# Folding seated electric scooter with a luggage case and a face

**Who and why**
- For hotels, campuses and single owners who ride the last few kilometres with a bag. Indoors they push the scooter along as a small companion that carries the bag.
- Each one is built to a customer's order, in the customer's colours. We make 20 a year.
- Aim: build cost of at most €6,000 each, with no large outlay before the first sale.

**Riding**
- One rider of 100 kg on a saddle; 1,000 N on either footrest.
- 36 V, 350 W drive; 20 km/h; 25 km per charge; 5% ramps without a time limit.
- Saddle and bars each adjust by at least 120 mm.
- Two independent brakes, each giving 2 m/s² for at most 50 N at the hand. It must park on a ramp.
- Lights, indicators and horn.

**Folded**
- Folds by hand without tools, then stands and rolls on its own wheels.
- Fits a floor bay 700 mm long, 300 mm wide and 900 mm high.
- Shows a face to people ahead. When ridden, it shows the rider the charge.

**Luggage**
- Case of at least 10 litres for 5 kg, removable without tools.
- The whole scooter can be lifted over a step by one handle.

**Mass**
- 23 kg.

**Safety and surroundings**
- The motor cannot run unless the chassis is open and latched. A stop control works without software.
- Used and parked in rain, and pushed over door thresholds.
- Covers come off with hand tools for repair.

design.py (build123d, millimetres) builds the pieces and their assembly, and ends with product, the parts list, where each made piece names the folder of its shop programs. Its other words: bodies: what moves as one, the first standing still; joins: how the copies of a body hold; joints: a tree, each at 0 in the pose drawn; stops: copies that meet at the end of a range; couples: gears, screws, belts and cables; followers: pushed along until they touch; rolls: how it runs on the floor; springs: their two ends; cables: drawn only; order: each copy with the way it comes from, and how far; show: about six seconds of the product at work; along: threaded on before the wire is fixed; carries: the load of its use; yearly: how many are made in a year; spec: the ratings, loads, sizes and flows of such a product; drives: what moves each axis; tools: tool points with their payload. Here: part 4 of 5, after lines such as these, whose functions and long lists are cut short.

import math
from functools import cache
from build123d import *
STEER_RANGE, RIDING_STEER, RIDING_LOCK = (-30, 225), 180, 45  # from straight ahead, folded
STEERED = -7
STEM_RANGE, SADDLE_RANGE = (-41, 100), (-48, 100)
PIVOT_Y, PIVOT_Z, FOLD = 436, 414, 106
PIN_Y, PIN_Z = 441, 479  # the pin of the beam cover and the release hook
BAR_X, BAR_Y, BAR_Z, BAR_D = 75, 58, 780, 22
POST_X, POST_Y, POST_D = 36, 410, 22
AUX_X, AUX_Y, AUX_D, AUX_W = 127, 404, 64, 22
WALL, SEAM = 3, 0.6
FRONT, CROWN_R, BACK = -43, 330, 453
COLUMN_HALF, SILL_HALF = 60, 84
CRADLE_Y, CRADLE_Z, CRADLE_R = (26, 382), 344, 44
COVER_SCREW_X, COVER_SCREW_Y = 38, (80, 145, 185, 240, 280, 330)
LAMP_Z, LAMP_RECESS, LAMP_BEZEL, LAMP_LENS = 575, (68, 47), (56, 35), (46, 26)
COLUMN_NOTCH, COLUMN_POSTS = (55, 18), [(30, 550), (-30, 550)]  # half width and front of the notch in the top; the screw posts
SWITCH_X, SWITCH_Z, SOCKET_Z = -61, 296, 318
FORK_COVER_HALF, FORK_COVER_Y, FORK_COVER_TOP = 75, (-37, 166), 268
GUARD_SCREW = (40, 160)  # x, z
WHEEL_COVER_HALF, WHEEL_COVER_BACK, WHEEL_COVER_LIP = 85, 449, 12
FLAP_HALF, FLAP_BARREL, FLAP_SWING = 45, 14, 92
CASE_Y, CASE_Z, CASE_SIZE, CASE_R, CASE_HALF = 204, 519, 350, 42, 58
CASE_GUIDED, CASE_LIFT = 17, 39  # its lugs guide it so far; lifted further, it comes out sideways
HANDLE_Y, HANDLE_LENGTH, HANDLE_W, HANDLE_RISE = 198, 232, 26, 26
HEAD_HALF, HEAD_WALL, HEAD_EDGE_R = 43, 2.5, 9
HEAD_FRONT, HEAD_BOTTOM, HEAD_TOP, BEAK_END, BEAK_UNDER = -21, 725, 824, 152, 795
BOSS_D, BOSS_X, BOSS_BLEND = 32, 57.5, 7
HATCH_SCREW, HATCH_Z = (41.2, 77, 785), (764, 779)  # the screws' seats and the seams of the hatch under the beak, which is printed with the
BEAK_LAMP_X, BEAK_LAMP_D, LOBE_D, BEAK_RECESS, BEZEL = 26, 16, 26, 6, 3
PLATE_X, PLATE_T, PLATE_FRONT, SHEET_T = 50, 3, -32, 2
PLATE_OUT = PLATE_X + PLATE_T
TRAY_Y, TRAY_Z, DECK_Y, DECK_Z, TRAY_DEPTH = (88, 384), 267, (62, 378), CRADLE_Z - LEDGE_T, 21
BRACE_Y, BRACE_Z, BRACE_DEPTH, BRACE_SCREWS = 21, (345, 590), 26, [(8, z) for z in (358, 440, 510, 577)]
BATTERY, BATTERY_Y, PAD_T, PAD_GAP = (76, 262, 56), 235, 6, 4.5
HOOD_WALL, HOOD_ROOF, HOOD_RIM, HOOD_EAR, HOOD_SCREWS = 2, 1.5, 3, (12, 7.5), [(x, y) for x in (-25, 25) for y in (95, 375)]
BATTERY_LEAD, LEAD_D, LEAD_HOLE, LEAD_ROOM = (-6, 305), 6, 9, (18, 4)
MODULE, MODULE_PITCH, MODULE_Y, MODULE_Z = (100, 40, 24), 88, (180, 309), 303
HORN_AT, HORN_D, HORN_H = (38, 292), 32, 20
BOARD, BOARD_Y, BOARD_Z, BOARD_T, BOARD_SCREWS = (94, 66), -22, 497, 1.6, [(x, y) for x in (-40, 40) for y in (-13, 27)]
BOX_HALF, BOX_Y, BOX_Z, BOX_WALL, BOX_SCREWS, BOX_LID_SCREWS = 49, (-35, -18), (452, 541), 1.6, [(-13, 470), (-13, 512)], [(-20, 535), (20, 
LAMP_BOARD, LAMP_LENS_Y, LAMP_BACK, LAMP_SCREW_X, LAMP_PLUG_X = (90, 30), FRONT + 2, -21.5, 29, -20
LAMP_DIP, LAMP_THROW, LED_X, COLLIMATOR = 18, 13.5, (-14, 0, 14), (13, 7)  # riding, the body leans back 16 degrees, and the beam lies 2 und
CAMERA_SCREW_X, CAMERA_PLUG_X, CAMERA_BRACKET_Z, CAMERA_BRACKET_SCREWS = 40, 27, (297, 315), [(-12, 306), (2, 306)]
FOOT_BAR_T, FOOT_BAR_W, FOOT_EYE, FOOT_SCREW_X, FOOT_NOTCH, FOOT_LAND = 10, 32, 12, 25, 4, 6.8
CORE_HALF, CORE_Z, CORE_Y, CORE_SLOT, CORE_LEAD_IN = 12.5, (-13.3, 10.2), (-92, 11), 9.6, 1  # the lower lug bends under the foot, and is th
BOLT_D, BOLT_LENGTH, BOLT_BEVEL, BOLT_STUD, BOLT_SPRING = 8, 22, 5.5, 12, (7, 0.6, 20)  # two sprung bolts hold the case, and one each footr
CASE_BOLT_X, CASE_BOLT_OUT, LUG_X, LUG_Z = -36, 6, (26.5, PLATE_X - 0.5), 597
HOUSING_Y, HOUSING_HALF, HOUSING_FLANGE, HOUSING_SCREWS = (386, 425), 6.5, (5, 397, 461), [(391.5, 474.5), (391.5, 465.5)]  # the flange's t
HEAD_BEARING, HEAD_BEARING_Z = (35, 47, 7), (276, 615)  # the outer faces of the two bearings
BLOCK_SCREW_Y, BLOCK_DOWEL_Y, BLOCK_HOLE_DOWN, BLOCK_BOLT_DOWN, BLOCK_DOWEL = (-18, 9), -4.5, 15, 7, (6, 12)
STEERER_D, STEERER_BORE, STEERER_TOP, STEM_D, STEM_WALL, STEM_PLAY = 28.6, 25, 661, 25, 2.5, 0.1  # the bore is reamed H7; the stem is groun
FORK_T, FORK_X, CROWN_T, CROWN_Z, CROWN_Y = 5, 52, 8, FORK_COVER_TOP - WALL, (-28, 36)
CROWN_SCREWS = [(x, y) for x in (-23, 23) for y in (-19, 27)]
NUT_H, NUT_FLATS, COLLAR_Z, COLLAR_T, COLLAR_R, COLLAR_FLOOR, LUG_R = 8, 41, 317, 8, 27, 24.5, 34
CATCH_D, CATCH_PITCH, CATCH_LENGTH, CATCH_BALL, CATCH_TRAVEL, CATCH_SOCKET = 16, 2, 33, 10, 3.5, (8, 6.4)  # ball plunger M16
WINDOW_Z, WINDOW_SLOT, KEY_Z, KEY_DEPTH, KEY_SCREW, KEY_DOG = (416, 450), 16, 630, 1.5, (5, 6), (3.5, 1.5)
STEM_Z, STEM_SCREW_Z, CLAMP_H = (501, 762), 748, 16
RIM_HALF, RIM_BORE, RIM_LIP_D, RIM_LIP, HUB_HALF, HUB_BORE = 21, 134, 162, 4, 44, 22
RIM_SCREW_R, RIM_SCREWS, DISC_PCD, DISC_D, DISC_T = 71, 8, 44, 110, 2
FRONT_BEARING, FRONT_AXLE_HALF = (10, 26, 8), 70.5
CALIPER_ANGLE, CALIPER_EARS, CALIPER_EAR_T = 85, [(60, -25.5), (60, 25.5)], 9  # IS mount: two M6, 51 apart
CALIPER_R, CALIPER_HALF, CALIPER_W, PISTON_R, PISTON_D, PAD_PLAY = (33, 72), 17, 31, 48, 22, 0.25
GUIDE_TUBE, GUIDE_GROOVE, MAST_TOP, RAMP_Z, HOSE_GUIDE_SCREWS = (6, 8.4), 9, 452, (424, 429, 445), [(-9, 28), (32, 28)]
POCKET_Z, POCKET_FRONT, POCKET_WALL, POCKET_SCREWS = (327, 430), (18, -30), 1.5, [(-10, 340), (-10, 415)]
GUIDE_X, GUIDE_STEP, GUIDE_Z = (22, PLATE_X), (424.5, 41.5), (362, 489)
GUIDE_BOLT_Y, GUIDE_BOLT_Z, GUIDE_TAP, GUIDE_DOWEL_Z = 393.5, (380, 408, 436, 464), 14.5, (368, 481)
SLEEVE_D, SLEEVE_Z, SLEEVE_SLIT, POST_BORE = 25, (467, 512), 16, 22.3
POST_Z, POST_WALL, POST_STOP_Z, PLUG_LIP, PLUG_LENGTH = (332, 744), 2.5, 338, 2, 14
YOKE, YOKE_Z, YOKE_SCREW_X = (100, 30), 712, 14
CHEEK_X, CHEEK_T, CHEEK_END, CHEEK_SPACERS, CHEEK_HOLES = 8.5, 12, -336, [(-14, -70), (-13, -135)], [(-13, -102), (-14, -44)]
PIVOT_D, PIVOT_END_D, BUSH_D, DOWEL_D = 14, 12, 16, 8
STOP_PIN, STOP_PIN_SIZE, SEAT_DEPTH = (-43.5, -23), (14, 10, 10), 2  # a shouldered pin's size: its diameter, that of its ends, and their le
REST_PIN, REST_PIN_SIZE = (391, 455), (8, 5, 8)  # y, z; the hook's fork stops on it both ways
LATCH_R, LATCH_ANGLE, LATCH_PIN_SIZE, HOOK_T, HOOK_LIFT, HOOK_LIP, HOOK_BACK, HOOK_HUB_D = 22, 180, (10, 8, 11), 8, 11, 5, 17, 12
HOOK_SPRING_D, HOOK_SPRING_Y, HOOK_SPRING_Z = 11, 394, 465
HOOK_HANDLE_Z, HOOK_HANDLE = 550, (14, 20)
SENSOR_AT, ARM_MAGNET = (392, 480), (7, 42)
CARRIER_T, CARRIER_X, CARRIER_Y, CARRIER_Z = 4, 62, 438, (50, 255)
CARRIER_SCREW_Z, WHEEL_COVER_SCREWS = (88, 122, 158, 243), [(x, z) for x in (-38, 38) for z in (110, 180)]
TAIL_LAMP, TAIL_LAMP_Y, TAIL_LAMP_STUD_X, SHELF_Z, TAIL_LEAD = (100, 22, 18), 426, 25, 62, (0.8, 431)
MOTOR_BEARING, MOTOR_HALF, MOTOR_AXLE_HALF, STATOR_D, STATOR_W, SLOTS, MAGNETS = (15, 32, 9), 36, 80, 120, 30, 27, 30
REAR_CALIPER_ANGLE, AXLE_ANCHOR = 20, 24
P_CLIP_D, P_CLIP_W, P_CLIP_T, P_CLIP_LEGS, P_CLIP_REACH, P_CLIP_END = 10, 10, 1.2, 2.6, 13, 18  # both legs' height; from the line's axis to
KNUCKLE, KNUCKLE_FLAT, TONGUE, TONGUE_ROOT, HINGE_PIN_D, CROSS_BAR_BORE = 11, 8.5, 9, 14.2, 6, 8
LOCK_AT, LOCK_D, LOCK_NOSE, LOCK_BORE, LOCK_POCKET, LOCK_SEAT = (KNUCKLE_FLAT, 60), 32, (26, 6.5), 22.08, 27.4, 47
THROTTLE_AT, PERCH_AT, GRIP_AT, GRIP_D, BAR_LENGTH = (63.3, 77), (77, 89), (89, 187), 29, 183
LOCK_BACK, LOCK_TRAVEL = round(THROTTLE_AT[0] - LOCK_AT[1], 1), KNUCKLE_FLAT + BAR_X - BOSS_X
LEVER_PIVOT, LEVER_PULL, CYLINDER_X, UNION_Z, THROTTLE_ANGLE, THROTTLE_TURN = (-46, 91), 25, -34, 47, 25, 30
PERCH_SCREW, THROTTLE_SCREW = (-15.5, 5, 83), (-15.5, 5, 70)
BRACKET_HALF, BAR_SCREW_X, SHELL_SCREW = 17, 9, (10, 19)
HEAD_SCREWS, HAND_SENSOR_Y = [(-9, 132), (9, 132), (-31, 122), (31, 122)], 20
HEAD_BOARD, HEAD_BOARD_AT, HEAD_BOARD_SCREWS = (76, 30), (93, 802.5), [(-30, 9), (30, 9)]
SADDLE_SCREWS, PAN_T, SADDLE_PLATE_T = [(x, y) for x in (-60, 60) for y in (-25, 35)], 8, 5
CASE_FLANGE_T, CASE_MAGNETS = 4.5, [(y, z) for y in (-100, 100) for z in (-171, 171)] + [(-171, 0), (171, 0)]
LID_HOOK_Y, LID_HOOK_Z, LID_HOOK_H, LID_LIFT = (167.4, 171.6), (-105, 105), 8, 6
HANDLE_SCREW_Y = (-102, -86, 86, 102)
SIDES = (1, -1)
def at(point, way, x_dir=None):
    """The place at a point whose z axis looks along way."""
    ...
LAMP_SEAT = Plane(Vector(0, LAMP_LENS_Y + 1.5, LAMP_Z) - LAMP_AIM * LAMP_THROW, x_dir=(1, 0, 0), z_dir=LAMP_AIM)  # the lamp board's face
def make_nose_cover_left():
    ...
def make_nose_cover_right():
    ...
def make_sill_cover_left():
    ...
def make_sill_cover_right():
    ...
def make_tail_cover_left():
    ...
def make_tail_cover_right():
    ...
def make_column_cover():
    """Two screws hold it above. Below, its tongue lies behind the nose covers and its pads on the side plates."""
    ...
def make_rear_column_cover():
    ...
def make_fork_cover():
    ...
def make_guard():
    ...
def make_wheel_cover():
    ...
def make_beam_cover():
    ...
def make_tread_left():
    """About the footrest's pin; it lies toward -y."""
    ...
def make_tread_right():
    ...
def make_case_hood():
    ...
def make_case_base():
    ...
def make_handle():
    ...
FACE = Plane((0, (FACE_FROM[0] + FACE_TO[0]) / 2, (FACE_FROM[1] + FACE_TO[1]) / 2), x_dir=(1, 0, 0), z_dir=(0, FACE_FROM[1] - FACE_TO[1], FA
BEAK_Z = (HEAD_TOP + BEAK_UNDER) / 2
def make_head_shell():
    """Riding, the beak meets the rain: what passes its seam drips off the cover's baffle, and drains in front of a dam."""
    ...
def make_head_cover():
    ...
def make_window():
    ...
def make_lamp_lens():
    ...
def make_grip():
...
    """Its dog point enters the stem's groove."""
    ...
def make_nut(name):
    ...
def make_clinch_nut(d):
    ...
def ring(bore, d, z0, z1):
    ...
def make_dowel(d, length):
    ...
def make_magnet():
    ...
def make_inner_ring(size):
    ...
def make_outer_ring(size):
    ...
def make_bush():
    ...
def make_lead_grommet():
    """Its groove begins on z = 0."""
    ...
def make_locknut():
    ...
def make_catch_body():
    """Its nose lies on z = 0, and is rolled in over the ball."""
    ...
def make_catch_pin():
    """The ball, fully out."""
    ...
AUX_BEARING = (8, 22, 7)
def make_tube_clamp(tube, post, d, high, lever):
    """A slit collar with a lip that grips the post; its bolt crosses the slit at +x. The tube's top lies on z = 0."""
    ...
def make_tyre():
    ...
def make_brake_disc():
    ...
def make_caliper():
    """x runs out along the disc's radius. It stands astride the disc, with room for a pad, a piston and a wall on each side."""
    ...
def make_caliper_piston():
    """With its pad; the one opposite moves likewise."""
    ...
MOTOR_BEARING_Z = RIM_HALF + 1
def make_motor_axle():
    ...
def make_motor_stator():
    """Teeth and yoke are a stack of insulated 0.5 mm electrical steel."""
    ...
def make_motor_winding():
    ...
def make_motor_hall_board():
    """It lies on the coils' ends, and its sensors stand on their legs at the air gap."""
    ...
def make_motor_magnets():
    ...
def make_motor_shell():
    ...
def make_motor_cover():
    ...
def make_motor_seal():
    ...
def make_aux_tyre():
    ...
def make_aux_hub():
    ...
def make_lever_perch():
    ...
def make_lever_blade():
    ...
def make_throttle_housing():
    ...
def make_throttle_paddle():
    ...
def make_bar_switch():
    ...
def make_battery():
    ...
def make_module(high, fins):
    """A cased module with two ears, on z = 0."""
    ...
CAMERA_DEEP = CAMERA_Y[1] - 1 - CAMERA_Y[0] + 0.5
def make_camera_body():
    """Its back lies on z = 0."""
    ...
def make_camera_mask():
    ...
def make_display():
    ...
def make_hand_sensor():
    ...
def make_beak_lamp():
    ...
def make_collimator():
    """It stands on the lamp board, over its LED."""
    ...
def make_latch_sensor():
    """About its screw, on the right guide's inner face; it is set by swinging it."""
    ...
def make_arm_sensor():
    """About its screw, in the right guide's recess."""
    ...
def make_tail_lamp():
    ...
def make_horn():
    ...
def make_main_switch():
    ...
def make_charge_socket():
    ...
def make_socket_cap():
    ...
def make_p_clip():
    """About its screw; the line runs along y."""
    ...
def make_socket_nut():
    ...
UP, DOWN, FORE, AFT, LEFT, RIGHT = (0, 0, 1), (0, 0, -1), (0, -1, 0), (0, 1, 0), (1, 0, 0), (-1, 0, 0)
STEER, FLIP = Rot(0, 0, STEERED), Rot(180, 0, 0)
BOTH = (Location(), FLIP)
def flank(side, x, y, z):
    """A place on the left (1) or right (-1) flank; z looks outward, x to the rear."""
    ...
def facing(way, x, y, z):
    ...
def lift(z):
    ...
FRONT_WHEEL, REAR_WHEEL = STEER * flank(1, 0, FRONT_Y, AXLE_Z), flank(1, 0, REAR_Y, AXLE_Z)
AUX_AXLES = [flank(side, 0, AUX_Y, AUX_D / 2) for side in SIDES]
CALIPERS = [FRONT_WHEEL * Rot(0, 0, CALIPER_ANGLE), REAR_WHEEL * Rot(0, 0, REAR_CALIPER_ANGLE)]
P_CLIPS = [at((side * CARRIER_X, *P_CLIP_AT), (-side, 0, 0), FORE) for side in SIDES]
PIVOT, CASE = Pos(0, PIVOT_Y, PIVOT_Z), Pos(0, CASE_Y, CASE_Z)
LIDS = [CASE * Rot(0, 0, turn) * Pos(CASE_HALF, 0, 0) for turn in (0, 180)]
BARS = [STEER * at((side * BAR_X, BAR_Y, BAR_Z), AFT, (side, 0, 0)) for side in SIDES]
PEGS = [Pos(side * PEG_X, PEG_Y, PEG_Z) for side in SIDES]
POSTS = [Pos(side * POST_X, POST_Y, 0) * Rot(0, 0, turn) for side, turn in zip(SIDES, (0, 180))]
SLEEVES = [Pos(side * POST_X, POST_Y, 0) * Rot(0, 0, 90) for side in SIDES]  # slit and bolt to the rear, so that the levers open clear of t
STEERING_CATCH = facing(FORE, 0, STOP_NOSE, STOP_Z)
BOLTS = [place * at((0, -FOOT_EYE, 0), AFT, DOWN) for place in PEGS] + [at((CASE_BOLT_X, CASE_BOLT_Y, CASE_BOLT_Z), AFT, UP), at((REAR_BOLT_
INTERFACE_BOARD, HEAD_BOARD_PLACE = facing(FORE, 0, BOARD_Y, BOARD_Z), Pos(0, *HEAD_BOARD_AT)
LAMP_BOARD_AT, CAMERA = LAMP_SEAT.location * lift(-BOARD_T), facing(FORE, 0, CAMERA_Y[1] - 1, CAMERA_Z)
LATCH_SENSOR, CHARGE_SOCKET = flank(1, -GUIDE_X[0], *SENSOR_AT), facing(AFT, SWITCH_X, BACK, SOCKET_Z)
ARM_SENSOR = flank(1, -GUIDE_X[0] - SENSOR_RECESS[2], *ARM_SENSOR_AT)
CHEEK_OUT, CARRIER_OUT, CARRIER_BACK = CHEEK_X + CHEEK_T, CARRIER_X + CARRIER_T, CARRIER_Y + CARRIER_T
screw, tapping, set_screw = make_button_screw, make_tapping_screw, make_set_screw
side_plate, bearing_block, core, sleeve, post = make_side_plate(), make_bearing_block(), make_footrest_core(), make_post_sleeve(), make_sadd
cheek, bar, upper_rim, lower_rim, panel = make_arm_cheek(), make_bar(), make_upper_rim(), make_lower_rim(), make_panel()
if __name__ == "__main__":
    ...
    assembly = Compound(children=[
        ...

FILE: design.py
        PEGS[0] * make_tread_left(),  # Tread left-1
        PEGS[1] * make_tread_right(),  # Tread right-1
        *[place * make_bolt() for place in BOLTS],  # Spring bolt
        *[place * lift(-BOLT_ROOM) * make_bolt_spring() for place in BOLTS],  # Bolt spring
        *[place * at((1.2 - CORE_Z[0], 0, -BOLT_STUD), LEFT) * make_cap_screw(16) for place in BOLTS[:2]],  # Footrest bolt stud
        *[place * at((22, 0, -BOLT_STUD), LEFT) * make_cap_screw(25) for place in BOLTS[2:]],  # Case bolt stud
        Location() * make_bolt_housing(),  # Bolt housing-1
        *[flank(-1, HOUSING_FLANGE[0] - GUIDE_X[0], y, z) * screw(4, 12) for y, z in HOUSING_SCREWS],  # Bolt housing screw

        Pos(0, BATTERY_Y, BATTERY_Z - PAD_GAP) * make_battery_pad(),  # Battery pad-1
        Pos(0, BATTERY_Y, BATTERY_Z) * make_battery(),  # Battery-1
        Location() * make_battery_hood(),  # Battery hood-1
        facing(AFT, BATTERY_LEAD[0], LEAD_WALL_Y, BATTERY_LEAD[1]) * make_lead_grommet(),  # Battery grommet-1
        *[Pos(x, y, TRAY_Z) * FLIP * make_clinch_nut(4) for x, y in HOOD_SCREWS],  # Tray nut
        *[Pos(x, y, TRAY_Z + SHEET_T + HOOD_EAR[1]) * screw(4, 12) for x, y in HOOD_SCREWS],  # Battery hood screw
        flank(1, PLATE_OUT, MODULE_Y[1], MODULE_Z) * make_module(MODULE[2], 6),  # Motor controller-1
        flank(-1, PLATE_OUT, MODULE_Y[0], MODULE_Z) * make_module(20, 4),  # Converter-1
        flank(-1, PLATE_OUT, MODULE_Y[1], MODULE_Z) * make_module(MODULE[2], 0),  # Fuse box-1
        flank(1, PLATE_OUT, MODULE_Y[0], MODULE_Z) * make_module(22, 8),  # Face computer-1
        *[flank(s, PLATE_X, y, z) * FLIP * make_clinch_nut(4) for s in SIDES for y, z in MODULE_HOLES],  # Module nut
        *[flank(s, PLATE_OUT + 3, y, z) * screw(4, 10) for s in SIDES for y, z in MODULE_HOLES],  # Module screw
        flank(-1, PLATE_OUT, *HORN_AT) * make_horn(),  # Horn-1
        flank(1, -PLATE_X, *HORN_AT) * screw(5, 8),  # Horn screw-1
        Location() * make_board_carrier(),  # Board carrier-1
        *[flank(s, PLATE_OUT, y, z) * tapping(3.5, 13) for s in SIDES for y, z in BOX_SCREWS],  # Board carrier screw
        INTERFACE_BOARD * make_interface_board(),  # Interface board-1
        Location() * make_board_hood(),  # Board hood-1
        *[INTERFACE_BOARD * Pos(x, y, BOARD_T) * tapping(2.9, 9.5) for x, y in BOARD_SCREWS],  # Board screw
        *[facing(FORE, x, BOX_Y[0], z) * tapping(2.9, 9.5) for x, z in BOX_LID_SCREWS],  # Board hood screw
        Location() * make_loop_pocket(),  # Loop pocket-1
        *[flank(s, PLATE_OUT, y, z) * tapping(3.5, 9.5) for s in SIDES for y, z in POCKET_SCREWS],  # Loop pocket screw
        CAMERA * make_camera_body(),  # Camera-1
        CAMERA * lift(CAMERA_DEEP - 2) * make_camera_mask(),  # Camera glass-1
        *[CAMERA * Pos(s * CAMERA_SCREW_X, 0, -SHEET_T) * FLIP * screw(3, 6) for s in SIDES],  # Camera screw
        LAMP_BOARD_AT * make_lamp_board(),  # Lamp board-1
        *[LAMP_BOARD_AT * Pos(x, y, 0) * FLIP * tapping(2.9, 9.5) for x, y in LAMP_BOARD_SCREWS],  # Lamp board screw
        *[LAMP_SEAT.location * Pos(x, 0, 0) * make_collimator() for x in LED_X],  # Collimator
        facing(FORE, 0, LAMP_LENS_Y + 3, LAMP_Z) * make_lamp_lens(),  # Lamp lens-1
        at((SWITCH_X, BACK, SWITCH_Z), AFT, UP) * make_main_switch(),  # Main switch-1
        CHARGE_SOCKET * make_charge_socket(),  # Charge socket-1
        CHARGE_SOCKET * lift(-1.1 * WALL) * FLIP * make_socket_nut(),  # Socket nut-1
        CHARGE_SOCKET * make_socket_cap(),  # Socket cap-1

        Location() * make_nose_cover_left(),  # Nose cover left-1
        Location() * make_nose_cover_right(),  # Nose cover right-1
        Location() * make_sill_cover_left(),  # Sill cover left-1
        Location() * make_sill_cover_right(),  # Sill cover right-1
        Location() * make_tail_cover_left(),  # Tail cover left-1
        Location() * make_tail_cover_right(),  # Tail cover right-1
        Location() * make_column_cover(),  # Column cover-1
        Location() * make_rear_column_cover(),  # Rear column cover-1
        *[Pos(s * COVER_SCREW_X, y, DECK_Z - SHEET_T) * FLIP * make_clinch_nut(4) for s in SIDES for y in COVER_SCREW_Y],  # Deck nut
        *[Pos(s * COVER_SCREW_X, y, CRADLE_Z - 2.6) * screw(4, 8) for s in SIDES for y in COVER_SCREW_Y],  # Cover screw
        *[facing(AFT, x, BRACE_Y, z) * ring(4, 5, -8, 0) for x, z in COLUMN_POSTS],  # Column insert
        *[facing(AFT, x, BRACE_Y + SHEET_T, z) * screw(4, 8) for x, z in COLUMN_POSTS],  # Column screw

        STEER * make_steerer(),  # Steerer-1
        STEER * make_window_liner(),  # Window liner-1
        STEER * lift(CROWN_Z - CROWN_T) * make_fork_crown(),  # Fork crown-1
        *[STEER * flank(1, x, 0, 0) * make_fork_leg() for x in (FORK_X, -FORK_X - FORK_T)],  # Fork leg
        STEER * make_hose_guide(),  # Hose guide-1
        *[STEER * facing(DOWN, x, y, STEERER_FOOT - 2) * screw(4, 8) for x, y in HOSE_GUIDE_SCREWS],  # Hose guide screw
        STEER * lift(NUT_Z) * make_locknut(),  # Headset nut-1
        STEER * lift(COLLAR_Z) * make_stop_collar(),  # Stop collar-1
        STEER * Rot(0, 0, LUG_ANGLE) * flank(1, JOURNAL + 13, 0, STOP_Z) * set_screw(5, 16),  # Stop collar screw-1
        lift(STOP_Z) * make_stop_block(),  # Stop block-1
        *[flank(s, PLATE_OUT, y, z) * screw(5, 16) for s in SIDES for y, z in STOP_HOLES],  # Stop block screw
        STEERING_CATCH * make_catch_body(),  # Steering plunger-1
        STEERING_CATCH * lift(CATCH_OUT - CATCH_TRAVEL) * make_catch_pin(),  # Steering plunger pin-1
        STEER * facing(AFT, 0, STEM_R - KEY_DEPTH + 0.1 + KEY_SCREW[1], KEY_Z) * make_key_screw(),  # Stem key screw-1
        STEER * lift(STEERER_TOP) * make_tube_clamp(STEERER_D, 2 * STEM_R, 35, CLAMP_H, -1),  # Stem clamp-1
        STEER * make_fork_cover(),  # Fork cover-1
        *[STEER * Pos(x, y, FORK_COVER_TOP) * screw(4, 8) for x, y in CROWN_SCREWS],  # Fork cover screw
        STEER * make_guard(),  # Guard-1
        *[STEER * facing(AFT, s * GUARD_SCREW[0], FORK_COVER_Y[0] + WALL, GUARD_SCREW[1]) * tapping(2.9, 9.5) for s in SIDES],  # Guard screw

        FRONT_WHEEL * make_front_axle(),  # Front axle-1
        FRONT_WHEEL * lift(FRONT_BEARING[2] - HUB_HALF) * make_hub_spacer(),  # Hub spacer-1
        *[FRONT_WHEEL * end * lift(HUB_HALF) * make_axle_spacer() for end in BOTH],  # Axle spacer
        *[FRONT_WHEEL * end * lift(FORK_X + FORK_T) * make_nut("ISO7040 M10") for end in BOTH],  # Front axle nut
        *[FRONT_WHEEL * end * lift(HUB_HALF - FRONT_BEARING[2]) * make_inner_ring(FRONT_BEARING) for end in BOTH],  # Front bearing inner
        *[FRONT_WHEEL * end * lift(HUB_HALF - FRONT_BEARING[2]) * make_outer_ring(FRONT_BEARING) for end in BOTH],  # Front bearing outer
        FRONT_WHEEL * FLIP * make_front_rim(),  # Front rim-1
        FRONT_WHEEL * make_front_rim_cover(),  # Front rim cover-1
        *[FRONT_WHEEL * Pos(x, y, RIM_HALF + RIM_LIP) * screw(4, 12) for x, y in RIM_HOLES],  # Rim screw
        *[wheel * make_tyre() for wheel in (FRONT_WHEEL, REAR_WHEEL)],  # Tyre
        *[wheel * lift(HUB_HALF) * make_brake_disc() for wheel in (FRONT_WHEEL, REAR_WHEEL)],  # Brake disc
        *[wheel * Pos(x, y, HUB_HALF + DISC_T) * screw(5, 10) for wheel in (FRONT_WHEEL, REAR_WHEEL) for x, y in DISC_HOLES],  # Brake screw
        *[place * make_caliper() for place in CALIPERS],  # Caliper
        *[place * make_caliper_piston() for place in CALIPERS],  # Caliper piston
        *[CALIPERS[0] * Pos(a, b, FORK_X + FORK_T) * screw(6, 16) for a, b in CALIPER_EARS],  # Caliper screw

        STEER * lift(STEM_Z[0]) * make_stem(),  # Stem-1
        STEER * lift(STEM_Z[0]) * make_stem_bush(),  # Stem bush-1
        STEER * make_head_bracket(),  # Head bracket-1
        *[STEER * flank(s, BRACKET_HALF, 0, STEM_SCREW_Z) * screw(4, 8) for s in SIDES],  # Stem screw
        STEER * flank(1, 0, BAR_Y, BAR_Z) * make_cross_bar(),  # Cross bar-1
        *[STEER * Pos(s * BAR_SCREW_X, BAR_Y, BAR_Z + 16) * screw(5, 20) for s in SIDES],  # Cross bar screw
        STEER * make_head_shell(),  # Head shell-1
        *[STEER * facing(DOWN, s * SHELL_SCREW[0], SHELL_SCREW[1], HEAD_BOTTOM) * screw(3, 8) for s in SIDES],  # Head shell screw
        *[STEER * flank(s, *HATCH_SCREW) * tapping(2.9, 6.5) for s in SIDES],  # Hatch screw
        STEER * make_head_cover(),  # Head cover-1
        *[STEER * facing(DOWN, x, y, BEAK_UNDER) * tapping(2.9, 9.5) for x, y in HEAD_SCREWS],  # Head cover screw
        STEER * FACE.location * lift(-2.5) * make_window(),  # Window-1
        STEER * FACE.location * lift(-4.5) * make_display(),  # Display-1
        STEER * Pos(0, HAND_SENSOR_Y - 0.5, HEAD_TOP - HEAD_WALL) * make_hand_sensor(),  # Hand sensor-1
        *[STEER * facing(AFT, s * BEAK_LAMP_X, BEAK_END + 1.5, BEAK_Z) * make_beak_lamp() for s in SIDES],  # Indicator lamp
        STEER * HEAD_BOARD_PLACE * make_head_board(),  # Head board-1
        *[STEER * HEAD_BOARD_PLACE * Pos(x, y, BOARD_T) * tapping(2.9, 6.5) for x, y in HEAD_BOARD_SCREWS],  # Head board screw
        *[STEER * flank(s, BOSS_X, BAR_Y, BAR_Z) * make_boss_ring() for s in SIDES],  # Boss ring
        *[STEER * Pos(s * BAR_X, BAR_Y, BAR_Z - 10) * make_dowel(HINGE_PIN_D, 20) for s in SIDES],  # Bar pin
        *[place * bar for place in BARS],  # Bar
        *[place * make_lock_sleeve() for place in BARS],  # Lock sleeve
        *[place * lift(LOCK_SEAT) * make_lock_spring() for place in BARS],  # Lock spring
        BARS[0] * make_throttle_housing(),  # Throttle-1
        BARS[0] * Rot(0, 0, THROTTLE_ANGLE) * make_throttle_paddle(),  # Throttle paddle-1
        BARS[1] * make_bar_switch(),  # Bar switch-1
        *[place * make_lever_perch() for place in BARS],  # Lever perch
        *[place * make_lever_blade() for place in BARS],  # Lever blade
        *[place * facing(AFT, *seat) * screw(3, 10) for seat in (PERCH_SCREW, THROTTLE_SCREW) for place in BARS],  # Pinch screw
        *[place * make_grip() for place in BARS],  # Grip

        PIVOT * make_post_guide_left(),  # Post guide left-1
        PIVOT * make_post_guide_right(),  # Post guide right-1
        *[flank(s, PLATE_X - BLOCK_DOWEL_DEEP, y, z) * make_dowel(*BLOCK_DOWEL) for s in SIDES for y, z in GUIDE_DOWELS],  # Guide dowel
        *[flank(s, PLATE_OUT, GUIDE_BOLT_Y, z) * screw(6, 14) for s in SIDES for z in GUIDE_BOLT_Z],  # Guide screw
        *[place * lift(SLEEVE_Z[0]) * sleeve for place in SLEEVES],  # Post sleeve
        SLEEVES[0] * lift(SLEEVE_Z[1]) * make_tube_clamp(SLEEVE_D + 0.04, POST_D, 31, 13, -1),  # Post clamp left-1
        SLEEVES[1] * lift(SLEEVE_Z[1]) * make_tube_clamp(SLEEVE_D + 0.04, POST_D, 31, 13, 1),  # Post clamp right-1
        *[flank(s, PLATE_OUT, *POST_REST) * screw(5, 16) for s in SIDES],  # Post rest screw
        flank(1, 0, PIVOT_Y, PIVOT_Z) * make_pivot_pin(),  # Pivot pin-1

        PIVOT * flank(1, 0, *STOP_PIN) * make_stop_pin(),  # Stop pin-1
        flank(1, 0, *REST_PIN) * make_rest_pin(),  # Hook rest pin-1
        flank(1, 0, PIN_Y, PIN_Z) * make_hook_pin(),  # Hook pin-1
        *[flank(s, COLUMN_HALF, PIN_Y, PIN_Z) * screw(5, 10) for s in SIDES],  # Hook pin screw
        flank(1, -HOOK_HUB_HALF, PIN_Y, PIN_Z) * make_hook_hub(),  # Hook hub-1
        flank(1, -HOOK_T / 2, PIN_Y, PIN_Z) * make_hook(),  # Release hook-1
        flank(1, 15, POST_Y, HOOK_HANDLE_Z) * set_screw(6, 30),  # Hook handle screw-1
        *[flank(s, HOOK_T / 2, POST_Y, HOOK_HANDLE_Z) * make_hook_handle() for s in SIDES],  # Hook handle
        Pos(0, HOOK_SPRING_Y, HOOK_SPRING_Z) * make_hook_spring(),  # Hook spring-1
        LATCH_SENSOR * make_latch_sensor(),  # Latch sensor-1
        LATCH_SENSOR * lift(5) * screw(3, 10),  # Latch sensor screw-1
        ARM_SENSOR * make_arm_sensor(),  # Arm sensor-1
        ARM_SENSOR * lift(2.7) * screw(3, 8),  # Arm sensor screw-1
        Location() * make_beam_cover(),  # Beam cover-1

        *[PIVOT * Pos(s * (CHEEK_X + CHEEK_T / 2), 0, 0) * cheek for s in SIDES],  # Arm cheek
        *[flank(s, CHEEK_OUT, PIVOT_Y, PIVOT_Z) * make_bush() for s in SIDES],  # Pivot bush
        *[PIVOT * flank(1, -CHEEK_X, y, z) * make_cheek_spacer() for y, z in CHEEK_SPACERS],  # Cheek spacer
        *[PIVOT * flank(s, CHEEK_OUT, y, z) * screw(6, 20) for s in SIDES for y, z in CHEEK_SPACERS],  # Cheek screw
        *[PIVOT * flank(1, 0, y, z) * make_latch_pin() for y, z in LATCH_PINS],  # Latch pin
        PIVOT * flank(1, -CHEEK_OUT, *ARM_MAGNET) * make_magnet(),  # Arm magnet-1
        facing(FORE, 0, CARRIER_BACK, 0) * make_carrier_back(),  # Carrier back-1
        *[flank(1, x, 0, 0) * make_carrier_side() for x in (CARRIER_X, -CARRIER_OUT)],  # Carrier side
        *[facing(AFT, s * (CHEEK_X + CHEEK_T / 2), CARRIER_BACK, z) * screw(6, 20) for s in SIDES for z in CARRIER_SCREW_Z],  # Carrier screw
        Location() * make_wheel_cover(),  # Wheel cover-1
        *[facing(AFT, x, WHEEL_COVER_BACK - 3, z) * screw(4, 8) for x, z in WHEEL_COVER_SCREWS],  # Wheel cover screw
        lift(SHELF_Z) * make_lamp_shelf(),  # Lamp shelf-1
        facing(DOWN, 0, TAIL_LAMP_Y, SHELF_Z) * make_tail_lamp(),  # Tail lamp-1
        *[Pos(s * TAIL_LAMP_STUD_X, TAIL_LAMP_Y, SHELF_Z + CARRIER_T) * make_nut("ISO7040 M5") for s in SIDES],  # Tail lamp nut
        *[place * make_p_clip() for place in P_CLIPS],  # P-clip
        *[place * lift(P_CLIP_LEGS) * screw(4, 8) for place in P_CLIPS],  # P-clip screw

        REAR_WHEEL * make_motor_axle(),  # Motor axle-1
        REAR_WHEEL * make_motor_stator(),  # Motor stator-1
        REAR_WHEEL * make_motor_winding(),  # Motor winding-1
        REAR_WHEEL * make_motor_hall_board(),  # Motor Hall board-1
        REAR_WHEEL * make_motor_magnets(),  # Motor magnet ring-1
        REAR_WHEEL * make_motor_shell(),  # Motor shell-1
        REAR_WHEEL * make_motor_cover(),  # Motor cover-1
        *[REAR_WHEEL * end * lift(MOTOR_BEARING_Z) * make_inner_ring(MOTOR_BEARING) for end in BOTH],  # Motor bearing inner
        *[REAR_WHEEL * end * lift(MOTOR_BEARING_Z) * make_outer_ring(MOTOR_BEARING) for end in BOTH],  # Motor bearing outer
        *[REAR_WHEEL * end * make_motor_seal() for end in BOTH],  # Motor seal
        *[CALIPERS[1] * Pos(a, b, FORK_X) * make_caliper_spacer() for a, b in CALIPER_EARS],  # Caliper spacer
        *[CALIPERS[1] * Pos(a, b, CARRIER_OUT) * screw(6, 25) for a, b in CALIPER_EARS],  # Rear caliper screw
        *[REAR_WHEEL * end * lift(CARRIER_OUT) * make_tab_washer() for end in BOTH],  # Tab washer
        *[REAR_WHEEL * end * Pos(AXLE_ANCHOR, 0, CARRIER_OUT + 2) * screw(6, 8) for end in BOTH],  # Anchor screw
        *[REAR_WHEEL * end * lift(CARRIER_OUT + 2) * make_nut("ISO4032 M12") for end in BOTH],  # Motor axle nut

        *[place * make_stub_axle() for place in AUX_AXLES],  # Stub axle
        *[place * lift(CARRIER_X) * FLIP * make_nut("ISO7040 M8") for place in AUX_AXLES],  # Stub axle nut
        *[place * lift(AUX_X) * make_aux_hub() for place in AUX_AXLES],  # Auxiliary hub
        *[place * lift(AUX_X) * make_aux_tyre() for place in AUX_AXLES],  # Auxiliary tyre
        *[place * lift(z) * make_inner_ring(AUX_BEARING) for place in AUX_AXLES for z in (AUX_IN, AUX_OUT - AUX_BEARING[2])],  # Auxiliary bearing inner
        *[place * lift(z) * make_outer_ring(AUX_BEARING) for place in AUX_AXLES for z in (AUX_IN, AUX_OUT - AUX_BEARING[2])],  # Auxiliary bearing outer
        *[place * lift(AUX_IN + AUX_BEARING[2]) * make_aux_spacer() for place in AUX_AXLES],  # Auxiliary spacer
        *[place * lift(AUX_OUT) * screw(5, 8) for place in AUX_AXLES],  # Stub axle screw

        *[place * lift(POST_Z[0]) * post for place in POSTS],  # Saddle post
        *[place * lift(POST_Z[0]) * make_post_plug() for place in POSTS],  # Post plug
        *[flank(s, POST_X + POST_D / 2, POST_Y, POST_STOP_Z) * screw(4, 12) for s in SIDES],  # Post stop screw
        Pos(0, POST_Y, YOKE_Z) * make_saddle_yoke(),  # Saddle yoke-1
        *[SADDLE * Pos(x, y, -PAN_T) * screw(6, 16) for x, y in YOKE_SCREWS],  # Yoke screw
        SADDLE * lift(-PAN_T - SADDLE_PLATE_T) * make_saddle_plate(),  # Saddle plate-1
        Location() * make_saddle_shroud(),  # Saddle shroud-1
        SADDLE * make_saddle_pan(),  # Saddle pan-1
        SADDLE * make_saddle_foam(),  # Saddle foam-1
        SADDLE * make_saddle_fabric(),  # Saddle fabric-1
        *[SADDLE * Pos(x, y, -PAN_T) * FLIP * ring(6, 7, -8, 0) for x, y in SADDLE_SCREWS],  # Saddle insert
        *[SADDLE * Pos(x, y, -PAN_T - SADDLE_PLATE_T) * FLIP * screw(6, 12) for x, y in SADDLE_SCREWS],  # Saddle screw

        CASE * make_case_hood(),  # Case hood-1
        CASE * make_case_base(),  # Case base-1
        Pos(0, HANDLE_Y, CASE_Z + CASE_SIZE / 2) * make_handle(),  # Case handle-1
        *[facing(DOWN, 0, HANDLE_Y + y, CASE_Z + CASE_SIZE / 2 - WALL) * tapping(3.5, 13) for y in HANDLE_SCREW_Y],  # Handle screw
        *[place * upper_rim for place in LIDS],  # Upper rim
        *[place * lower_rim for place in LIDS],  # Lower rim
        *[place * Plane.YZ.location * panel for place in LIDS],  # Ribbed panel
        *[place * flank(1, -3, y, z) * make_magnet() for place in LIDS for y, z in CASE_MAGNETS],  # Case magnet
        *[place * flank(1, 0, y, z) * make_magnet() for place in LIDS for y, z in CASE_MAGNETS],  # Lid magnet
    ])


# ======== Product
def copies(name, *numbers):
    """Copies 1 to n of a piece, or those of the numbers given."""
    return [f"{name}-{k}" for k in (range(1, numbers[0] + 1) if len(numbers) == 1 else numbers)]


def one(*names):
    return [f"{name}-1" for name in names]


def made(material, finish, *names):
    return {name: {"folder": name.lower().replace(" ", "_"), "material": material, "finish": finish} for name in names}


def standard(size, *names, finish="zinc steel"):
    return {name: {"bought": size, "finish": finish} for name in names}


def unit(sold_as, material, finish, grams, *threads):
    return {"bought": sold_as, "material": material, "finish": finish, "grams": grams} | ({"threads": list(threads)} if threads else {})


PITCH = {3: 0.5, 4: 0.7, 5: 0.8, 6: 1, 8: 1.25, 10: 1.5, 12: 1.75, 35: 1}


def thread(d, x, y, z0, z1, male=False, pitch=None):
    return {"male": male, "d": d, "pitch": pitch or PITCH[d], "from": [x, y, z0], "to": [x, y, z1]}


def pinch_thread(x, y, z):
    return thread(3, x, -0.6, z, z) | {"to": [x, -6.5, z]}


def point(place, x=0, y=0, z=0):
    return [round(v, 3) for v in (place * Pos(x, y, z)).position]


def way(place, x=0, y=0, z=1):
    return [round(v, 5) for v in (place * Pos(x, y, z)).position - place.position]


def joint(name, kind, on, place, travel=None, **more):
    """A joint along the z axis of a place; it moves the body of its own name."""
    return {"name": name, "type": kind, "on": on, "moves": name, "at": point(place), "axis": way(place)} | ({"range": list(travel)} if travel else {}) | more


def put(pieces, start=None, travel=40):
    return {"put": [pieces] if isinstance(pieces, str) else pieces} | ({"from": list(start), "travel": travel} if start else {})


def group(name, start, travel, *steps, **more):
    """Built aside, then put in as one, straight or along a path."""
    return [{"group": name, "steps": flat(steps)}, ({"put": ["@" + name], "path": travel} if isinstance(travel, list) else put("@" + name, start, travel)) | more]


def flat(steps):
    return [s for step in steps for s in (step if isinstance(step, list) else [step])]


def both(name, per_side=1, frame=Location(), inward=False, travel=40):
    """The copies of a piece, put in from the left and from the right."""
    return [put([f"{name}-{k * per_side + n + 1}" for n in range(per_side)], way(frame, -side if inward else side, 0, 0), travel) for k, side in enumerate(SIDES)]


RED, WHITE, BLACK, BLACKENED, BRIGHT = "#cf2418 paint", "#f2f2ee paint", "black paint", "blackened steel", "aluminium"
HANDS = ("left", "right")
PER_LID = len(CASE_MAGNETS)
LID_MAGNETS = [copies("Lid magnet", *range(first + 1, first + PER_LID + 1)) for first in (0, PER_LID)]
MOTOR = "hub motor 36 V 350 W, direct drive, 450 rpm at 4.5 N m, with Hall sensors, for a 10 inch tyre"
MOTOR_FIXED = one("Motor axle", "Motor stator", "Motor winding", "Motor Hall board") + copies("Motor bearing inner", 2)
MOTOR_TURNING = one("Motor magnet ring", "Motor shell", "Motor cover") + copies("Motor bearing outer", 2) + copies("Motor seal", 2) + ["Tyre-2"]
HEADSET, BUSH = "sealed angular-contact ball bearing 71807, 35 x 47 x 7", "flanged composite bush 14 x 16 x 12, flange 22"
PLUNGER = "ball plunger M16 x 33, socket, steel, 50 to 110 N"
CAMERA_UNIT, CALIPER_UNIT = "stereo depth camera, USB, 5 V 3 W", "hydraulic disc brake caliper, IS mount, two 22 mm pistons, self-adjusting"
LEVER_UNIT = "hydraulic brake lever for a 22 bar, with return spring, parking lock and normally closed cut-off switch"
THROTTLE_UNIT, AUX_UNIT = "thumb throttle, Hall, 5 V, with return spring", "skate wheel 64 x 22 for 608 bearings"

PIECES = {
    **made("PA12", RED, "Nose cover left", "Nose cover right", "Sill cover left", "Sill cover right", "Tail cover left", "Tail cover right", "Column cover", "Rear column cover",
           "Fork cover", "Wheel cover", "Beam cover", "Tread left", "Tread right", "Upper rim", "Lower rim"),
    **made("PA12", WHITE, "Guard", "Head shell", "Head cover", "Grip", "Case hood", "Case base", "Case handle"),
    **made("PA12", BLACK, "Saddle shroud", "Saddle pan", "Boss ring"),
    **made("PA12", "dark grey plastic", "Battery hood", "Board carrier", "Board hood", "Window liner", "Loop pocket", "Hose guide", "Stem bush"),
    **made("PETG", "#b9b6b2 plastic", "Ribbed panel"),  # frosted and translucent
    **made("acrylic", "black plastic", "Window"),
    **made("acrylic", "white plastic", "Lamp lens"),  # lightly frosted: it passes the collimators' beam
    **made("foam", "dark grey plastic", "Saddle foam", "Battery pad"),
    **made("fabric", "#a8a6a2 fabric", "Saddle fabric"),
    **made("aluminium 5052-H32", BRIGHT, "Side plate", "Tray", "Deck", "Column brace", "Camera bracket"),
    **made("aluminium 6061-T6", BRIGHT, "Bearing block", "Stop block", "Head bracket", "Front rim", "Front rim cover", "Hub spacer", "Axle spacer", "Caliper spacer", "Post guide left", "Post guide right",
           "Cheek spacer", "Bolt housing", "Hook handle", "Auxiliary spacer", "Post plug", "Saddle yoke", "Saddle plate"),
    **made("aluminium 7075-T6", BLACK, "Arm cheek", "Bar", "Lock sleeve"),
    **made("aluminium 7075-T6", BRIGHT, "Footrest core"),
    **made("structural steel S355", BLACKENED, "Steerer", "Fork crown", "Fork leg", "Carrier back", "Carrier side", "Lamp shelf", "Tab washer", "Post sleeve", "Spring bolt"),
    **made("wear steel 450 HB", BLACKENED, "Release hook", "Stop collar"),
    **made("alloy steel 42CrMo4", BLACKENED, "Footrest bar", "Front axle", "Cross bar", "Pivot pin", "Stop pin", "Latch pin", "Hook pin", "Hook hub", "Hook rest pin", "Stub axle"),
    **made("structural steel S355", "chrome", "Stem", "Saddle post"),
    **made("spring steel", "spring steel", "Lock spring", "Hook spring", "Bolt spring"),
    **made("FR4", "green plastic", "Interface board", "Head board"),
    **made("FR4", "white plastic", "Lamp board"),

    # Every screw and plain nut on a metal thread goes on with medium threadlocker
    **standard("ISO7380 M3x6", "Camera screw"),
    **standard("ISO7380 M3x8", "Head shell screw", "Arm sensor screw"),
    **standard("ISO7380 M3x10", "Latch sensor screw", "Pinch screw", finish=BLACKENED),
    **standard("ISO7380 M4x8", "Cover screw", "Column screw", "Fork cover screw", "Wheel cover screw", "Stem screw", "Hose guide screw", "P-clip screw", finish=BLACKENED),
    **standard("ISO7380 M4x10", "Module screw", "Footrest bar screw"),
    **standard("ISO7380 M4x12", "Rim screw", "Post stop screw", "Battery hood screw", "Bolt housing screw"),
    **standard("ISO7380 M5x8", "Frame screw", "Stub axle screw", "Camera bracket screw", "Horn screw"),
    **standard("ISO7380 M5x10", "Brake screw", "Hook pin screw", finish=BLACKENED),
    **standard("ISO7380 M5x16", "Stop block screw", "Post rest screw"),
    **standard("ISO7380 M5x20", "Cross bar screw"),
    **standard("ISO7380 M6x8", "Anchor screw"),
    **standard("ISO7380 M6x12", "Saddle screw"),
    **standard("ISO7380 M6x14", "Guide screw"),
    **standard("ISO7380 M6x16", "Block screw", "Yoke screw", "Caliper screw"),
    **standard("ISO7380 M6x20", "Cheek screw", "Carrier screw"),
    **standard("ISO7380 M6x25", "Rear caliper screw"),
    **standard("ISO4762 M4x16", "Footrest bolt stud", finish=BLACKENED),  # a bolt's stud is left short of its seat, and the threadlocker holds it
    **standard("ISO4762 M4x25", "Case bolt stud", finish=BLACKENED),
    **standard("ISO4026 M5x16", "Stop collar screw"),
    **standard("ISO4026 M6x30", "Hook handle screw"),
    **standard("TAPPING 2.9x6.5", "Head board screw"),
    **standard("TAPPING 2.9x6.5", "Hatch screw", finish=BLACKENED),
    **standard("TAPPING 2.9x9.5", "Guard screw", "Head cover screw", "Lamp board screw", "Board screw", "Board hood screw"),
    **standard("TAPPING 3.5x9.5", "Loop pocket screw"),
    **standard("TAPPING 3.5x13", "Handle screw", "Board carrier screw"),
    **standard("ISO7040 M5", "Tail lamp nut"),
    **standard("ISO7040 M8", "Stub axle nut"),
    **standard("ISO7040 M10", "Front axle nut"),
    **standard("ISO4032 M12", "Motor axle nut"),
    **standard("CLINCH M4", "Module nut", "Deck nut", "Tray nut"),
    **standard("CLINCH M5", "Frame nut", "Plate nut"),
    **standard("INSERT M4x8", "Column insert", finish="brass"),
    **standard("INSERT M6x8", "Saddle insert", finish="brass"),
    **standard("ISO2338 6x12", "Block dowel", "Guide dowel", finish="steel"),
    **{name: unit(f"hardened dowel pin {d} m6 x {length}, steel, ISO 8734", "hardened steel, 60 HRC", "steel", grams) for name, d, length, grams in (
        ("Bar pin", HINGE_PIN_D, 20, 4.44), ("Footrest pin", DOWEL_D, 22, 8.68))},
    **standard("MAGNET 5x3", "Case magnet", "Lid magnet", "Arm magnet", finish="nickel"),
    **standard("BEARING 6000", "Front bearing inner", "Front bearing outer", finish="steel"),
    **standard("BEARING 608", "Auxiliary bearing inner", "Auxiliary bearing outer", finish="steel"),
    **standard("SWITCH rocker", "Main switch", finish="black plastic"),
    **standard("JACK 5.5x2.1", "Charge socket", finish="black plastic"),
    "Stem key screw": unit("set screw with dog point M5 x 6, ISO 4028", "steel", BLACKENED, 0.66, thread(KEY_SCREW[0], 0, 0, 0, KEY_DOG[1] + 0.5 - KEY_SCREW[1], male=True)),
    "Footrest wave washer": unit("wave spring washer 8 x 14 x 0.15, for 8 mm shaft, 25 N", "spring steel", "spring steel", 0.12) | {"flexible": True},
    "P-clip": unit("nylon P-clip 10 mm, 10 wide, M4, black", "PA6", "black plastic", 0.85) | {"flexible": True},
    "Socket nut": unit("panel nut M8 x 1", "brass", "nickel", 0.9, thread(8, 0, 0, 0, 2, pitch=1)),
    "Socket cap": unit("rubber cap for a 5.5 mm power socket", "rubber", "black rubber", 0.3),
    "Grommet": unit("rubber grommet for a 25 mm hole, 25 x 19, 3 mm panel", "rubber", "black rubber", 2.6),
    "Battery grommet": unit("rubber grommet for a 9 mm hole, 9 x 6, 2 mm panel", "rubber", "black rubber", 0.4),
    "Head bearing outer": unit(HEADSET, "steel", "steel", 17),
    "Head bearing inner": unit(HEADSET, "steel", "steel", 12),
    "Headset nut": unit("headset locknut M35 x 1, self-locking", "steel", BLACKENED, 28, thread(35, 0, 0, 0, NUT_H)),
    "Pivot bush": unit(BUSH, "mild steel strip with sintered bronze and PTFE lining", "steel", 5.58),
    "Steering plunger": unit(PLUNGER, "mild steel", BLACKENED, 39.5, thread(CATCH_D, 0, 0, 0, -CATCH_LENGTH, male=True, pitch=CATCH_PITCH)),
    "Steering plunger pin": unit(PLUNGER, "hardened steel", "steel", 4.1),
    "Stem clamp": unit("quick-release seat post clamp 28.6, left hand", "aluminium", BLACK, 34),
    "Post clamp left": unit("quick-release seat post clamp 25, left hand", "aluminium", BLACK, 30),
    "Post clamp right": unit("quick-release seat post clamp 25, right hand", "aluminium", BLACK, 30),

    "Tyre": unit("airless tyre 244 x 56, of the 10 inch class", "rubber", "black rubber", 850),
    "Auxiliary hub": unit(AUX_UNIT, "PA6", "#d8d8d4 plastic", 16),
    "Auxiliary tyre": unit(AUX_UNIT, "TPU", "black rubber", 42),
    "Brake disc": unit("brake disc 110, six holes on 44", "stainless steel", "stainless steel", 115),
    "Caliper": unit(CALIPER_UNIT, "aluminium", BLACK, 110, *[thread(6, a, b, FORK_X, FORK_X - CALIPER_EAR_T) for a, b in CALIPER_EARS]),
    "Caliper piston": unit(CALIPER_UNIT, "steel", BLACKENED, 18),
    "Lever perch": unit(LEVER_UNIT, "aluminium", BLACK, 52, pinch_thread(*PERCH_SCREW)),
    "Lever blade": unit(LEVER_UNIT, "aluminium", BLACK, 22),
    "Throttle": unit(THROTTLE_UNIT, "ABS", "black plastic", 24, pinch_thread(*THROTTLE_SCREW)),
    "Throttle paddle": unit(THROTTLE_UNIT, "ABS", "black plastic", 3),
    "Bar switch": unit("handlebar switch for a 22 bar, three buttons and a latching, normally closed stop button, 12 V", "ABS", "black plastic", 17, pinch_thread(*THROTTLE_SCREW)),
    "Motor axle": unit(MOTOR, "steel", BLACKENED, 190, *[thread(12, 0, 0, s * MOTOR_AXLE_HALF, s * CARRIER_X, male=True) for s in SIDES]),
    "Motor stator": unit(MOTOR, "steel", "steel", 1020),
    "Motor winding": unit(MOTOR, "copper", "copper", 430),
    "Motor Hall board": unit(MOTOR, "FR4", "green plastic", 3),
    "Motor magnet ring": unit(MOTOR, "steel", "nickel", 590),
    "Motor shell": unit(MOTOR, "aluminium", BLACK, 590),
    "Motor cover": unit(MOTOR, "aluminium", BLACK, 230, *[thread(5, x, y, HUB_HALF, HUB_HALF - 11) for x, y in DISC_HOLES]),
    "Motor bearing inner": unit(MOTOR, "steel", "steel", 11),
    "Motor bearing outer": unit(MOTOR, "steel", "steel", 19),
    "Motor seal": unit(MOTOR, "rubber NBR", "black rubber", 3),

    "Battery": unit("lithium-ion battery pack 36 V 10 Ah, with protection board and thermistor", "PVC", "#2458a8 plastic", 2150),
    "Motor controller": unit("brushless motor controller 36 V 15 A, with enable and brake inputs", "aluminium", BRIGHT, 150),
    "Converter": unit("DC converter 36 V to 12 V 2 A and 5 V 5 A", "aluminium", BLACK, 95),
    "Fuse box": unit("fuse and relay box, 58 V blade fuses 25, 5, 3 and 1 A, main relay and drive relay 40 A, blocking diode 5 A", "PA6", "black plastic", 110),
    "Face computer": unit("single-board computer in its heat-sink case, 5 V 8 W", "aluminium", BLACK, 95),
    "Camera": unit(CAMERA_UNIT, "aluminium", "#8f8f92 paint", 62, *[thread(3, s * CAMERA_SCREW_X, 0, 0, 7) for s in SIDES]),
    "Camera glass": unit(CAMERA_UNIT, "glass", "black plastic", 6),
    "Display": unit("LCD module 2.4 inch bar, I2C, 3.3 V 0.2 W", "glass", "black plastic", 16),
    "Hand sensor": unit("time-of-flight distance sensor module, I2C, 3.3 V", "FR4", "black plastic", 1),
    "Indicator lamp": unit("LED lamp 16 mm, amber indicator and green speed-mode light, 12 V 0.5 W", "PC", "#2a2a2a plastic", 4),
    "Collimator": unit("LED collimator lens 13 mm, 20 degrees, for a 3030 LED", "PC", "clear", 1),
    "Latch sensor": unit("inductive proximity switch 5 V, 2.5 mm", "ABS", "black plastic", 8),
    "Arm sensor": unit("Hall switch 5 V, flange housing", "ABS", "black plastic", 2),
    "Tail lamp": unit("LED tail and stop lamp with indicators and reflector, 12 V 2 W", "PC", "#7a1010 plastic", 40, *[thread(5, s * TAIL_LAMP_STUD_X, 0, 0, -12, male=True) for s in SIDES]),
    "Horn": unit("electronic horn 12 V 0.3 A, with an M5 boss", "ABS", "black plastic", 22, thread(5, 0, 0, 0, 8)),
}

BODIES = {
    "frame": ["Side plate-1"],
    "steering": one("Steerer", "Window liner", "Hose guide", "Fork crown", "Headset nut", "Stop collar", "Stop collar screw", "Stem key screw", "Stem clamp", "Fork cover", "Guard", "Front axle", "Hub spacer", "Caliper")
    + [c for name in ("Fork leg", "Head bearing inner", "Guard screw", "Axle spacer", "Front axle nut", "Front bearing inner", "Caliper screw", "Hose guide screw") for c in copies(name, 2)] + copies("Fork cover screw", 4),
    "steering catch": one("Steering plunger pin"),
    "front wheel": one("Front rim", "Front rim cover", "Tyre", "Brake disc") + copies("Front bearing outer", 2) + copies("Rim screw", RIM_SCREWS) + copies("Brake screw", 6),
    "front brake": one("Caliper piston"),
    "stem": one("Stem", "Stem bush", "Head bracket", "Cross bar", "Head shell", "Head cover", "Window", "Display", "Hand sensor", "Head board") + copies("Head cover screw", 4)
    + [c for name in ("Stem screw", "Cross bar screw", "Head shell screw", "Hatch screw", "Head board screw", "Indicator lamp", "Boss ring", "Bar pin") for c in copies(name, 2)],
    "left bar": one("Bar", "Lock spring", "Throttle", "Lever perch", "Grip") + copies("Pinch screw", 1, 3),
    "right bar": ["Bar-2", "Lock spring-2", "Bar switch-1", "Lever perch-2", "Grip-2"] + copies("Pinch screw", 2, 4),
    **{f"{hand} lock": [f"Lock sleeve-{k}"] for k, hand in enumerate(HANDS, 1)},
    **{f"{hand} lever": [f"Lever blade-{k}"] for k, hand in enumerate(HANDS, 1)},
    "throttle": one("Throttle paddle"),
    "arm": one("Carrier back", "Lamp shelf", "Wheel cover", "Tail lamp", "Arm magnet") + ["Caliper-2"] + MOTOR_FIXED + copies("Carrier screw", 2 * len(CARRIER_SCREW_Z))
    + [c for name in ("Cheek screw", "Wheel cover screw", "Auxiliary bearing inner") for c in copies(name, 4)]
    + [c for name in ("Arm cheek", "Carrier side", "Pivot bush", "Cheek spacer", "Latch pin", "Tail lamp nut", "Tab washer", "Anchor screw", "Motor axle nut", "Stub axle", "Stub axle nut",
                      "Auxiliary spacer", "Stub axle screw", "Caliper spacer", "Rear caliper screw", "P-clip", "P-clip screw") for c in copies(name, 2)],
    "rear wheel": MOTOR_TURNING + ["Brake disc-2"] + copies("Brake screw", *range(7, 13)),
    "rear brake": ["Caliper piston-2"],
    **{f"{hand} auxiliary wheel": [f"Auxiliary hub-{k}", f"Auxiliary tyre-{k}"] + copies("Auxiliary bearing outer", 2 * k - 1, 2 * k) for k, hand in enumerate(HANDS, 1)},
    "hook": one("Release hook", "Hook hub", "Hook handle screw") + copies("Hook handle", 2),
    "beam cover": one("Beam cover"),
    "saddle": one("Saddle yoke", "Saddle plate", "Saddle shroud", "Saddle pan", "Saddle foam", "Saddle fabric") + copies("Saddle insert", 4) + copies("Saddle screw", 4)
    + [c for name in ("Saddle post", "Post plug", "Post stop screw", "Yoke screw") for c in copies(name, 2)],
    **{f"{hand} footrest": [f"Footrest core-{k}", f"Footrest pin-{k}", f"Tread {hand}-1", f"Bolt spring-{k}"] for k, hand in enumerate(HANDS, 1)},
    **{f"{hand} footrest bolt": [f"Spring bolt-{k}", f"Footrest bolt stud-{k}"] for k, hand in enumerate(HANDS, 1)},
    "case bolt": ["Spring bolt-3", "Case bolt stud-1"],
    "rear case bolt": ["Spring bolt-4", "Case bolt stud-2"],
    "case": one("Case hood", "Case base", "Case handle") + copies("Handle screw", 4) + copies("Case magnet", 2 * PER_LID),
    **{f"{hand} lid": [f"Upper rim-{k}", f"Lower rim-{k}", f"Ribbed panel-{k}"] + LID_MAGNETS[k - 1] for k, hand in enumerate(HANDS, 1)},
}

FRAME_HOSTS = ["Tray-1"] * len(TRAY_HOLES) + ["Deck-1"] * len(DECK_HOLES) + ["Column brace-1"] * len(BRACE_SCREWS)
FRAME_NUTS = list(zip(copies("Frame nut", 2 * len(FRAME_HOSTS)), 2 * FRAME_HOSTS))
JOINS = [
    *[[nut, host, "press"] for nut, host in FRAME_NUTS],
    *[[c, f"Side plate-{k // n + 1}", join] for name, n, join in (("Grommet", 2, "snap"), ("Module nut", 4, "press"), ("Plate nut", 3, "press")) for k, c in enumerate(copies(name, 2 * n))],
    *[[c, host, "press"] for name, n, host in (("Deck nut", 12, "Deck-1"), ("Tray nut", 4, "Tray-1"), ("Column insert", 2, "Column cover-1"), ("Saddle insert", 4, "Saddle pan-1"), ("Bar pin", 2, "Cross bar-1"))
      for c in copies(name, n)],
    ["Front bearing outer-1", "Front rim cover-1", "press"], ["Front bearing outer-2", "Front rim-1", "press"], ["Tyre-1", "Front rim-1", "press"], ["Tyre-2", "Motor shell-1", "press"],
    *[[f"Auxiliary bearing outer-{k}", f"Auxiliary hub-{(k + 1) // 2}", "press"] for k in range(1, 5)],
    *[[c, f"Bearing block-{k}", "press"] for k in (1, 2) for c in (f"Head bearing outer-{k}", *copies("Block dowel", k, k + 2))],
    *[join for k, hand in enumerate(HANDS, 1) for join in (
        [f"Fork leg-{k}", "Fork crown-1", "weld"], [f"Carrier side-{k}", "Carrier back-1", "weld"],
        [f"Saddle post-{k}", "Saddle yoke-1", "glue"], [f"Post plug-{k}", f"Saddle post-{k}", "glue"], [f"Footrest pin-{k}", f"Footrest core-{k}", "press"],
        [f"Tread {hand}-1", f"Footrest core-{k}", "glue"], [f"Post sleeve-{k}", f"Post guide {hand}-1", "press"], [f"Post clamp {hand}-1", f"Post sleeve-{k}", "clamp"],
        [f"Pivot bush-{k}", f"Arm cheek-{k}", "press"], *[[c, f"Post guide {hand}-1", "press"] for c in copies("Guide dowel", 2 * k - 1, 2 * k)],
        [f"Grip-{k}", f"Bar-{k}", "glue"], [f"Lever perch-{k}", f"Bar-{k}", "clamp"], [f"Boss ring-{k}", "Head shell-1", "glue"], [f"Indicator lamp-{k}", "Head shell-1", "glue"],
        [f"Upper rim-{k}", f"Ribbed panel-{k}", "glue"], [f"Lower rim-{k}", f"Ribbed panel-{k}", "glue"])],
    *[[f"Case magnet-{k + 1}", "Case hood-1" if z >= 0 else "Case base-1", "glue"] for k, (y, z) in enumerate(2 * CASE_MAGNETS)],
    *[[f"Lid magnet-{k + 1}", f"{'Upper' if z > 0 else 'Lower'} rim-{k // PER_LID + 1}", "glue"] for k, (y, z) in enumerate(2 * CASE_MAGNETS)],
    ["Steerer-1", "Fork crown-1", "weld"], ["Lamp shelf-1", "Carrier back-1", "weld"], ["Arm magnet-1", "Arm cheek-2", "glue"], ["Socket cap-1", "Charge socket-1", "press"],
    ["Stem clamp-1", "Steerer-1", "clamp"], ["Throttle-1", "Bar-1", "clamp"], ["Bar switch-1", "Bar-2", "clamp"], ["Main switch-1", "Tail cover right-1", "snap"],
    ["Hook hub-1", "Release hook-1", "press"], ["Battery grommet-1", "Battery hood-1", "snap"], *[[c, "Lamp board-1", "glue"] for c in copies("Collimator", len(LED_X))],
    *[[f"{a}-1", f"{b}-1", "glue"] for a, b in (("Stem", "Head bracket"), ("Window", "Head cover"), ("Display", "Head cover"), ("Hand sensor", "Head cover"), ("Lamp lens", "Column cover"), ("Window liner", "Steerer"),
                                                ("Case hood", "Case base"), ("Saddle foam", "Saddle pan"), ("Saddle fabric", "Saddle pan"), ("Saddle shroud", "Saddle plate"), ("Battery pad", "Tray"), ("Stem bush", "Stem"))],
    ["Stop collar-1", "Steerer-1", "glue"],  # retaining compound takes a hard turn against the stop
]

TO_Y = Rot(-90, 0, 0)  # turns a place's z axis onto its y axis
HOOK_PIN, RIDING, CASE_BOLTS = flank(1, 0, PIN_Y, PIN_Z), RIDING_STEER - STEERED, ("case bolt", "rear case bolt")

JOINTS = [
    joint("steering", "hinge", "frame", lift(HEAD_BEARING_Z[0]), [angle - STEERED for angle in STEER_RANGE], holds_by="hand"),
    joint("steering catch", "slide", "frame", STEERING_CATCH, (0, CATCH_DROP)),  # its own spring holds the ball on the collar
    joint("front wheel", "hinge", "steering", FRONT_WHEEL),
    joint("front brake", "slide", "steering", CALIPERS[0] * Pos(PISTON_R, 0, FORK_X) * FLIP, (0, PAD_PLAY)),
    joint("stem", "slide", "steering", lift(STEERER_TOP), STEM_RANGE, holds_by=["Stem clamp-1", "Stem-1"]),  # the clamp, drawn shut, closes the slit steerer on the stem
    *[j for k, (hand, place) in enumerate(zip(HANDS, BARS), 1) for j in (
        joint(f"{hand} bar", "hinge", "stem", place * TO_Y, (0, 90), after={f"{hand} lock": -LOCK_BACK}, holds_by=[f"Lock sleeve-{k}", "Cross bar-1"]),
        joint(f"{hand} lock", "slide", f"{hand} bar", place * FLIP, (-LOCK_BACK, LOCK_TRAVEL), after={f"{hand} bar": 90}),
        joint(f"{hand} lever", "hinge", f"{hand} bar", place * Pos(LEVER_PIVOT[0], 0, LEVER_PIVOT[1]) * TO_Y, (0, LEVER_PULL), holds_by="hand"))],
    joint("throttle", "hinge", "left bar", BARS[0] * lift(THROTTLE_AT[1]), (0, THROTTLE_TURN), holds_by="hand"),
    joint("hook", "hinge", "frame", HOOK_PIN, (-HOOK_LIFT, 0)),
    joint("arm", "hinge", "frame", flank(1, 0, PIVOT_Y, PIVOT_Z), (0, FOLD), after={"hook": -HOOK_LIFT}, lifted=True, holds_by=["Release hook-1", "Latch pin-1"]),
    joint("beam cover", "hinge", "frame", HOOK_PIN, (0, FLAP_SWING)),
    joint("rear wheel", "hinge", "arm", REAR_WHEEL),
    joint("rear brake", "slide", "arm", CALIPERS[1] * Pos(PISTON_R, 0, FORK_X) * FLIP, (0, PAD_PLAY)),
    *[joint(f"{hand} auxiliary wheel", "hinge", "arm", flank(1, side * AUX_X, AUX_Y, AUX_D / 2)) for hand, side in zip(HANDS, SIDES)],
    joint("saddle", "slide", "frame", POSTS[0] * lift(SLEEVE_Z[1]), SADDLE_RANGE, holds_by=["Post clamp left-1", "Saddle post-1"]),  # both clamps, drawn shut, close the slit sleeves on the posts
    *[j for k, (hand, place, end, bolt) in enumerate(zip(HANDS, PEGS, BOTH, BOLTS), 1) for j in (
        joint(f"{hand} footrest", "hinge", "frame", place * end, (0, 90), holds_by=[f"Footrest wave washer-{k}", f"Footrest core-{k}"]),
        joint(f"{hand} footrest bolt", "slide", f"{hand} footrest", bolt, (0, FOOT_NOTCH), after={f"{hand} footrest": 90}))],
    *[joint(bolt, "slide", "frame", place, (-CASE_BOLT_OUT, 0)) for bolt, place in zip(CASE_BOLTS, BOLTS[2:])],
    joint("case", "slide", "frame", CASE, (0, CASE_GUIDED), after={bolt: -CASE_BOLT_OUT for bolt in CASE_BOLTS}, lifts_off=True, holds_by=["Spring bolt-3", "Case hood-1"]),
    *[joint(f"{hand} lid", "slide", "case", place, (0, LID_LIFT - 2), lifts_off=True) for hand, place in zip(HANDS, LIDS)],  # lifted off its hooks, it comes away sideways
]
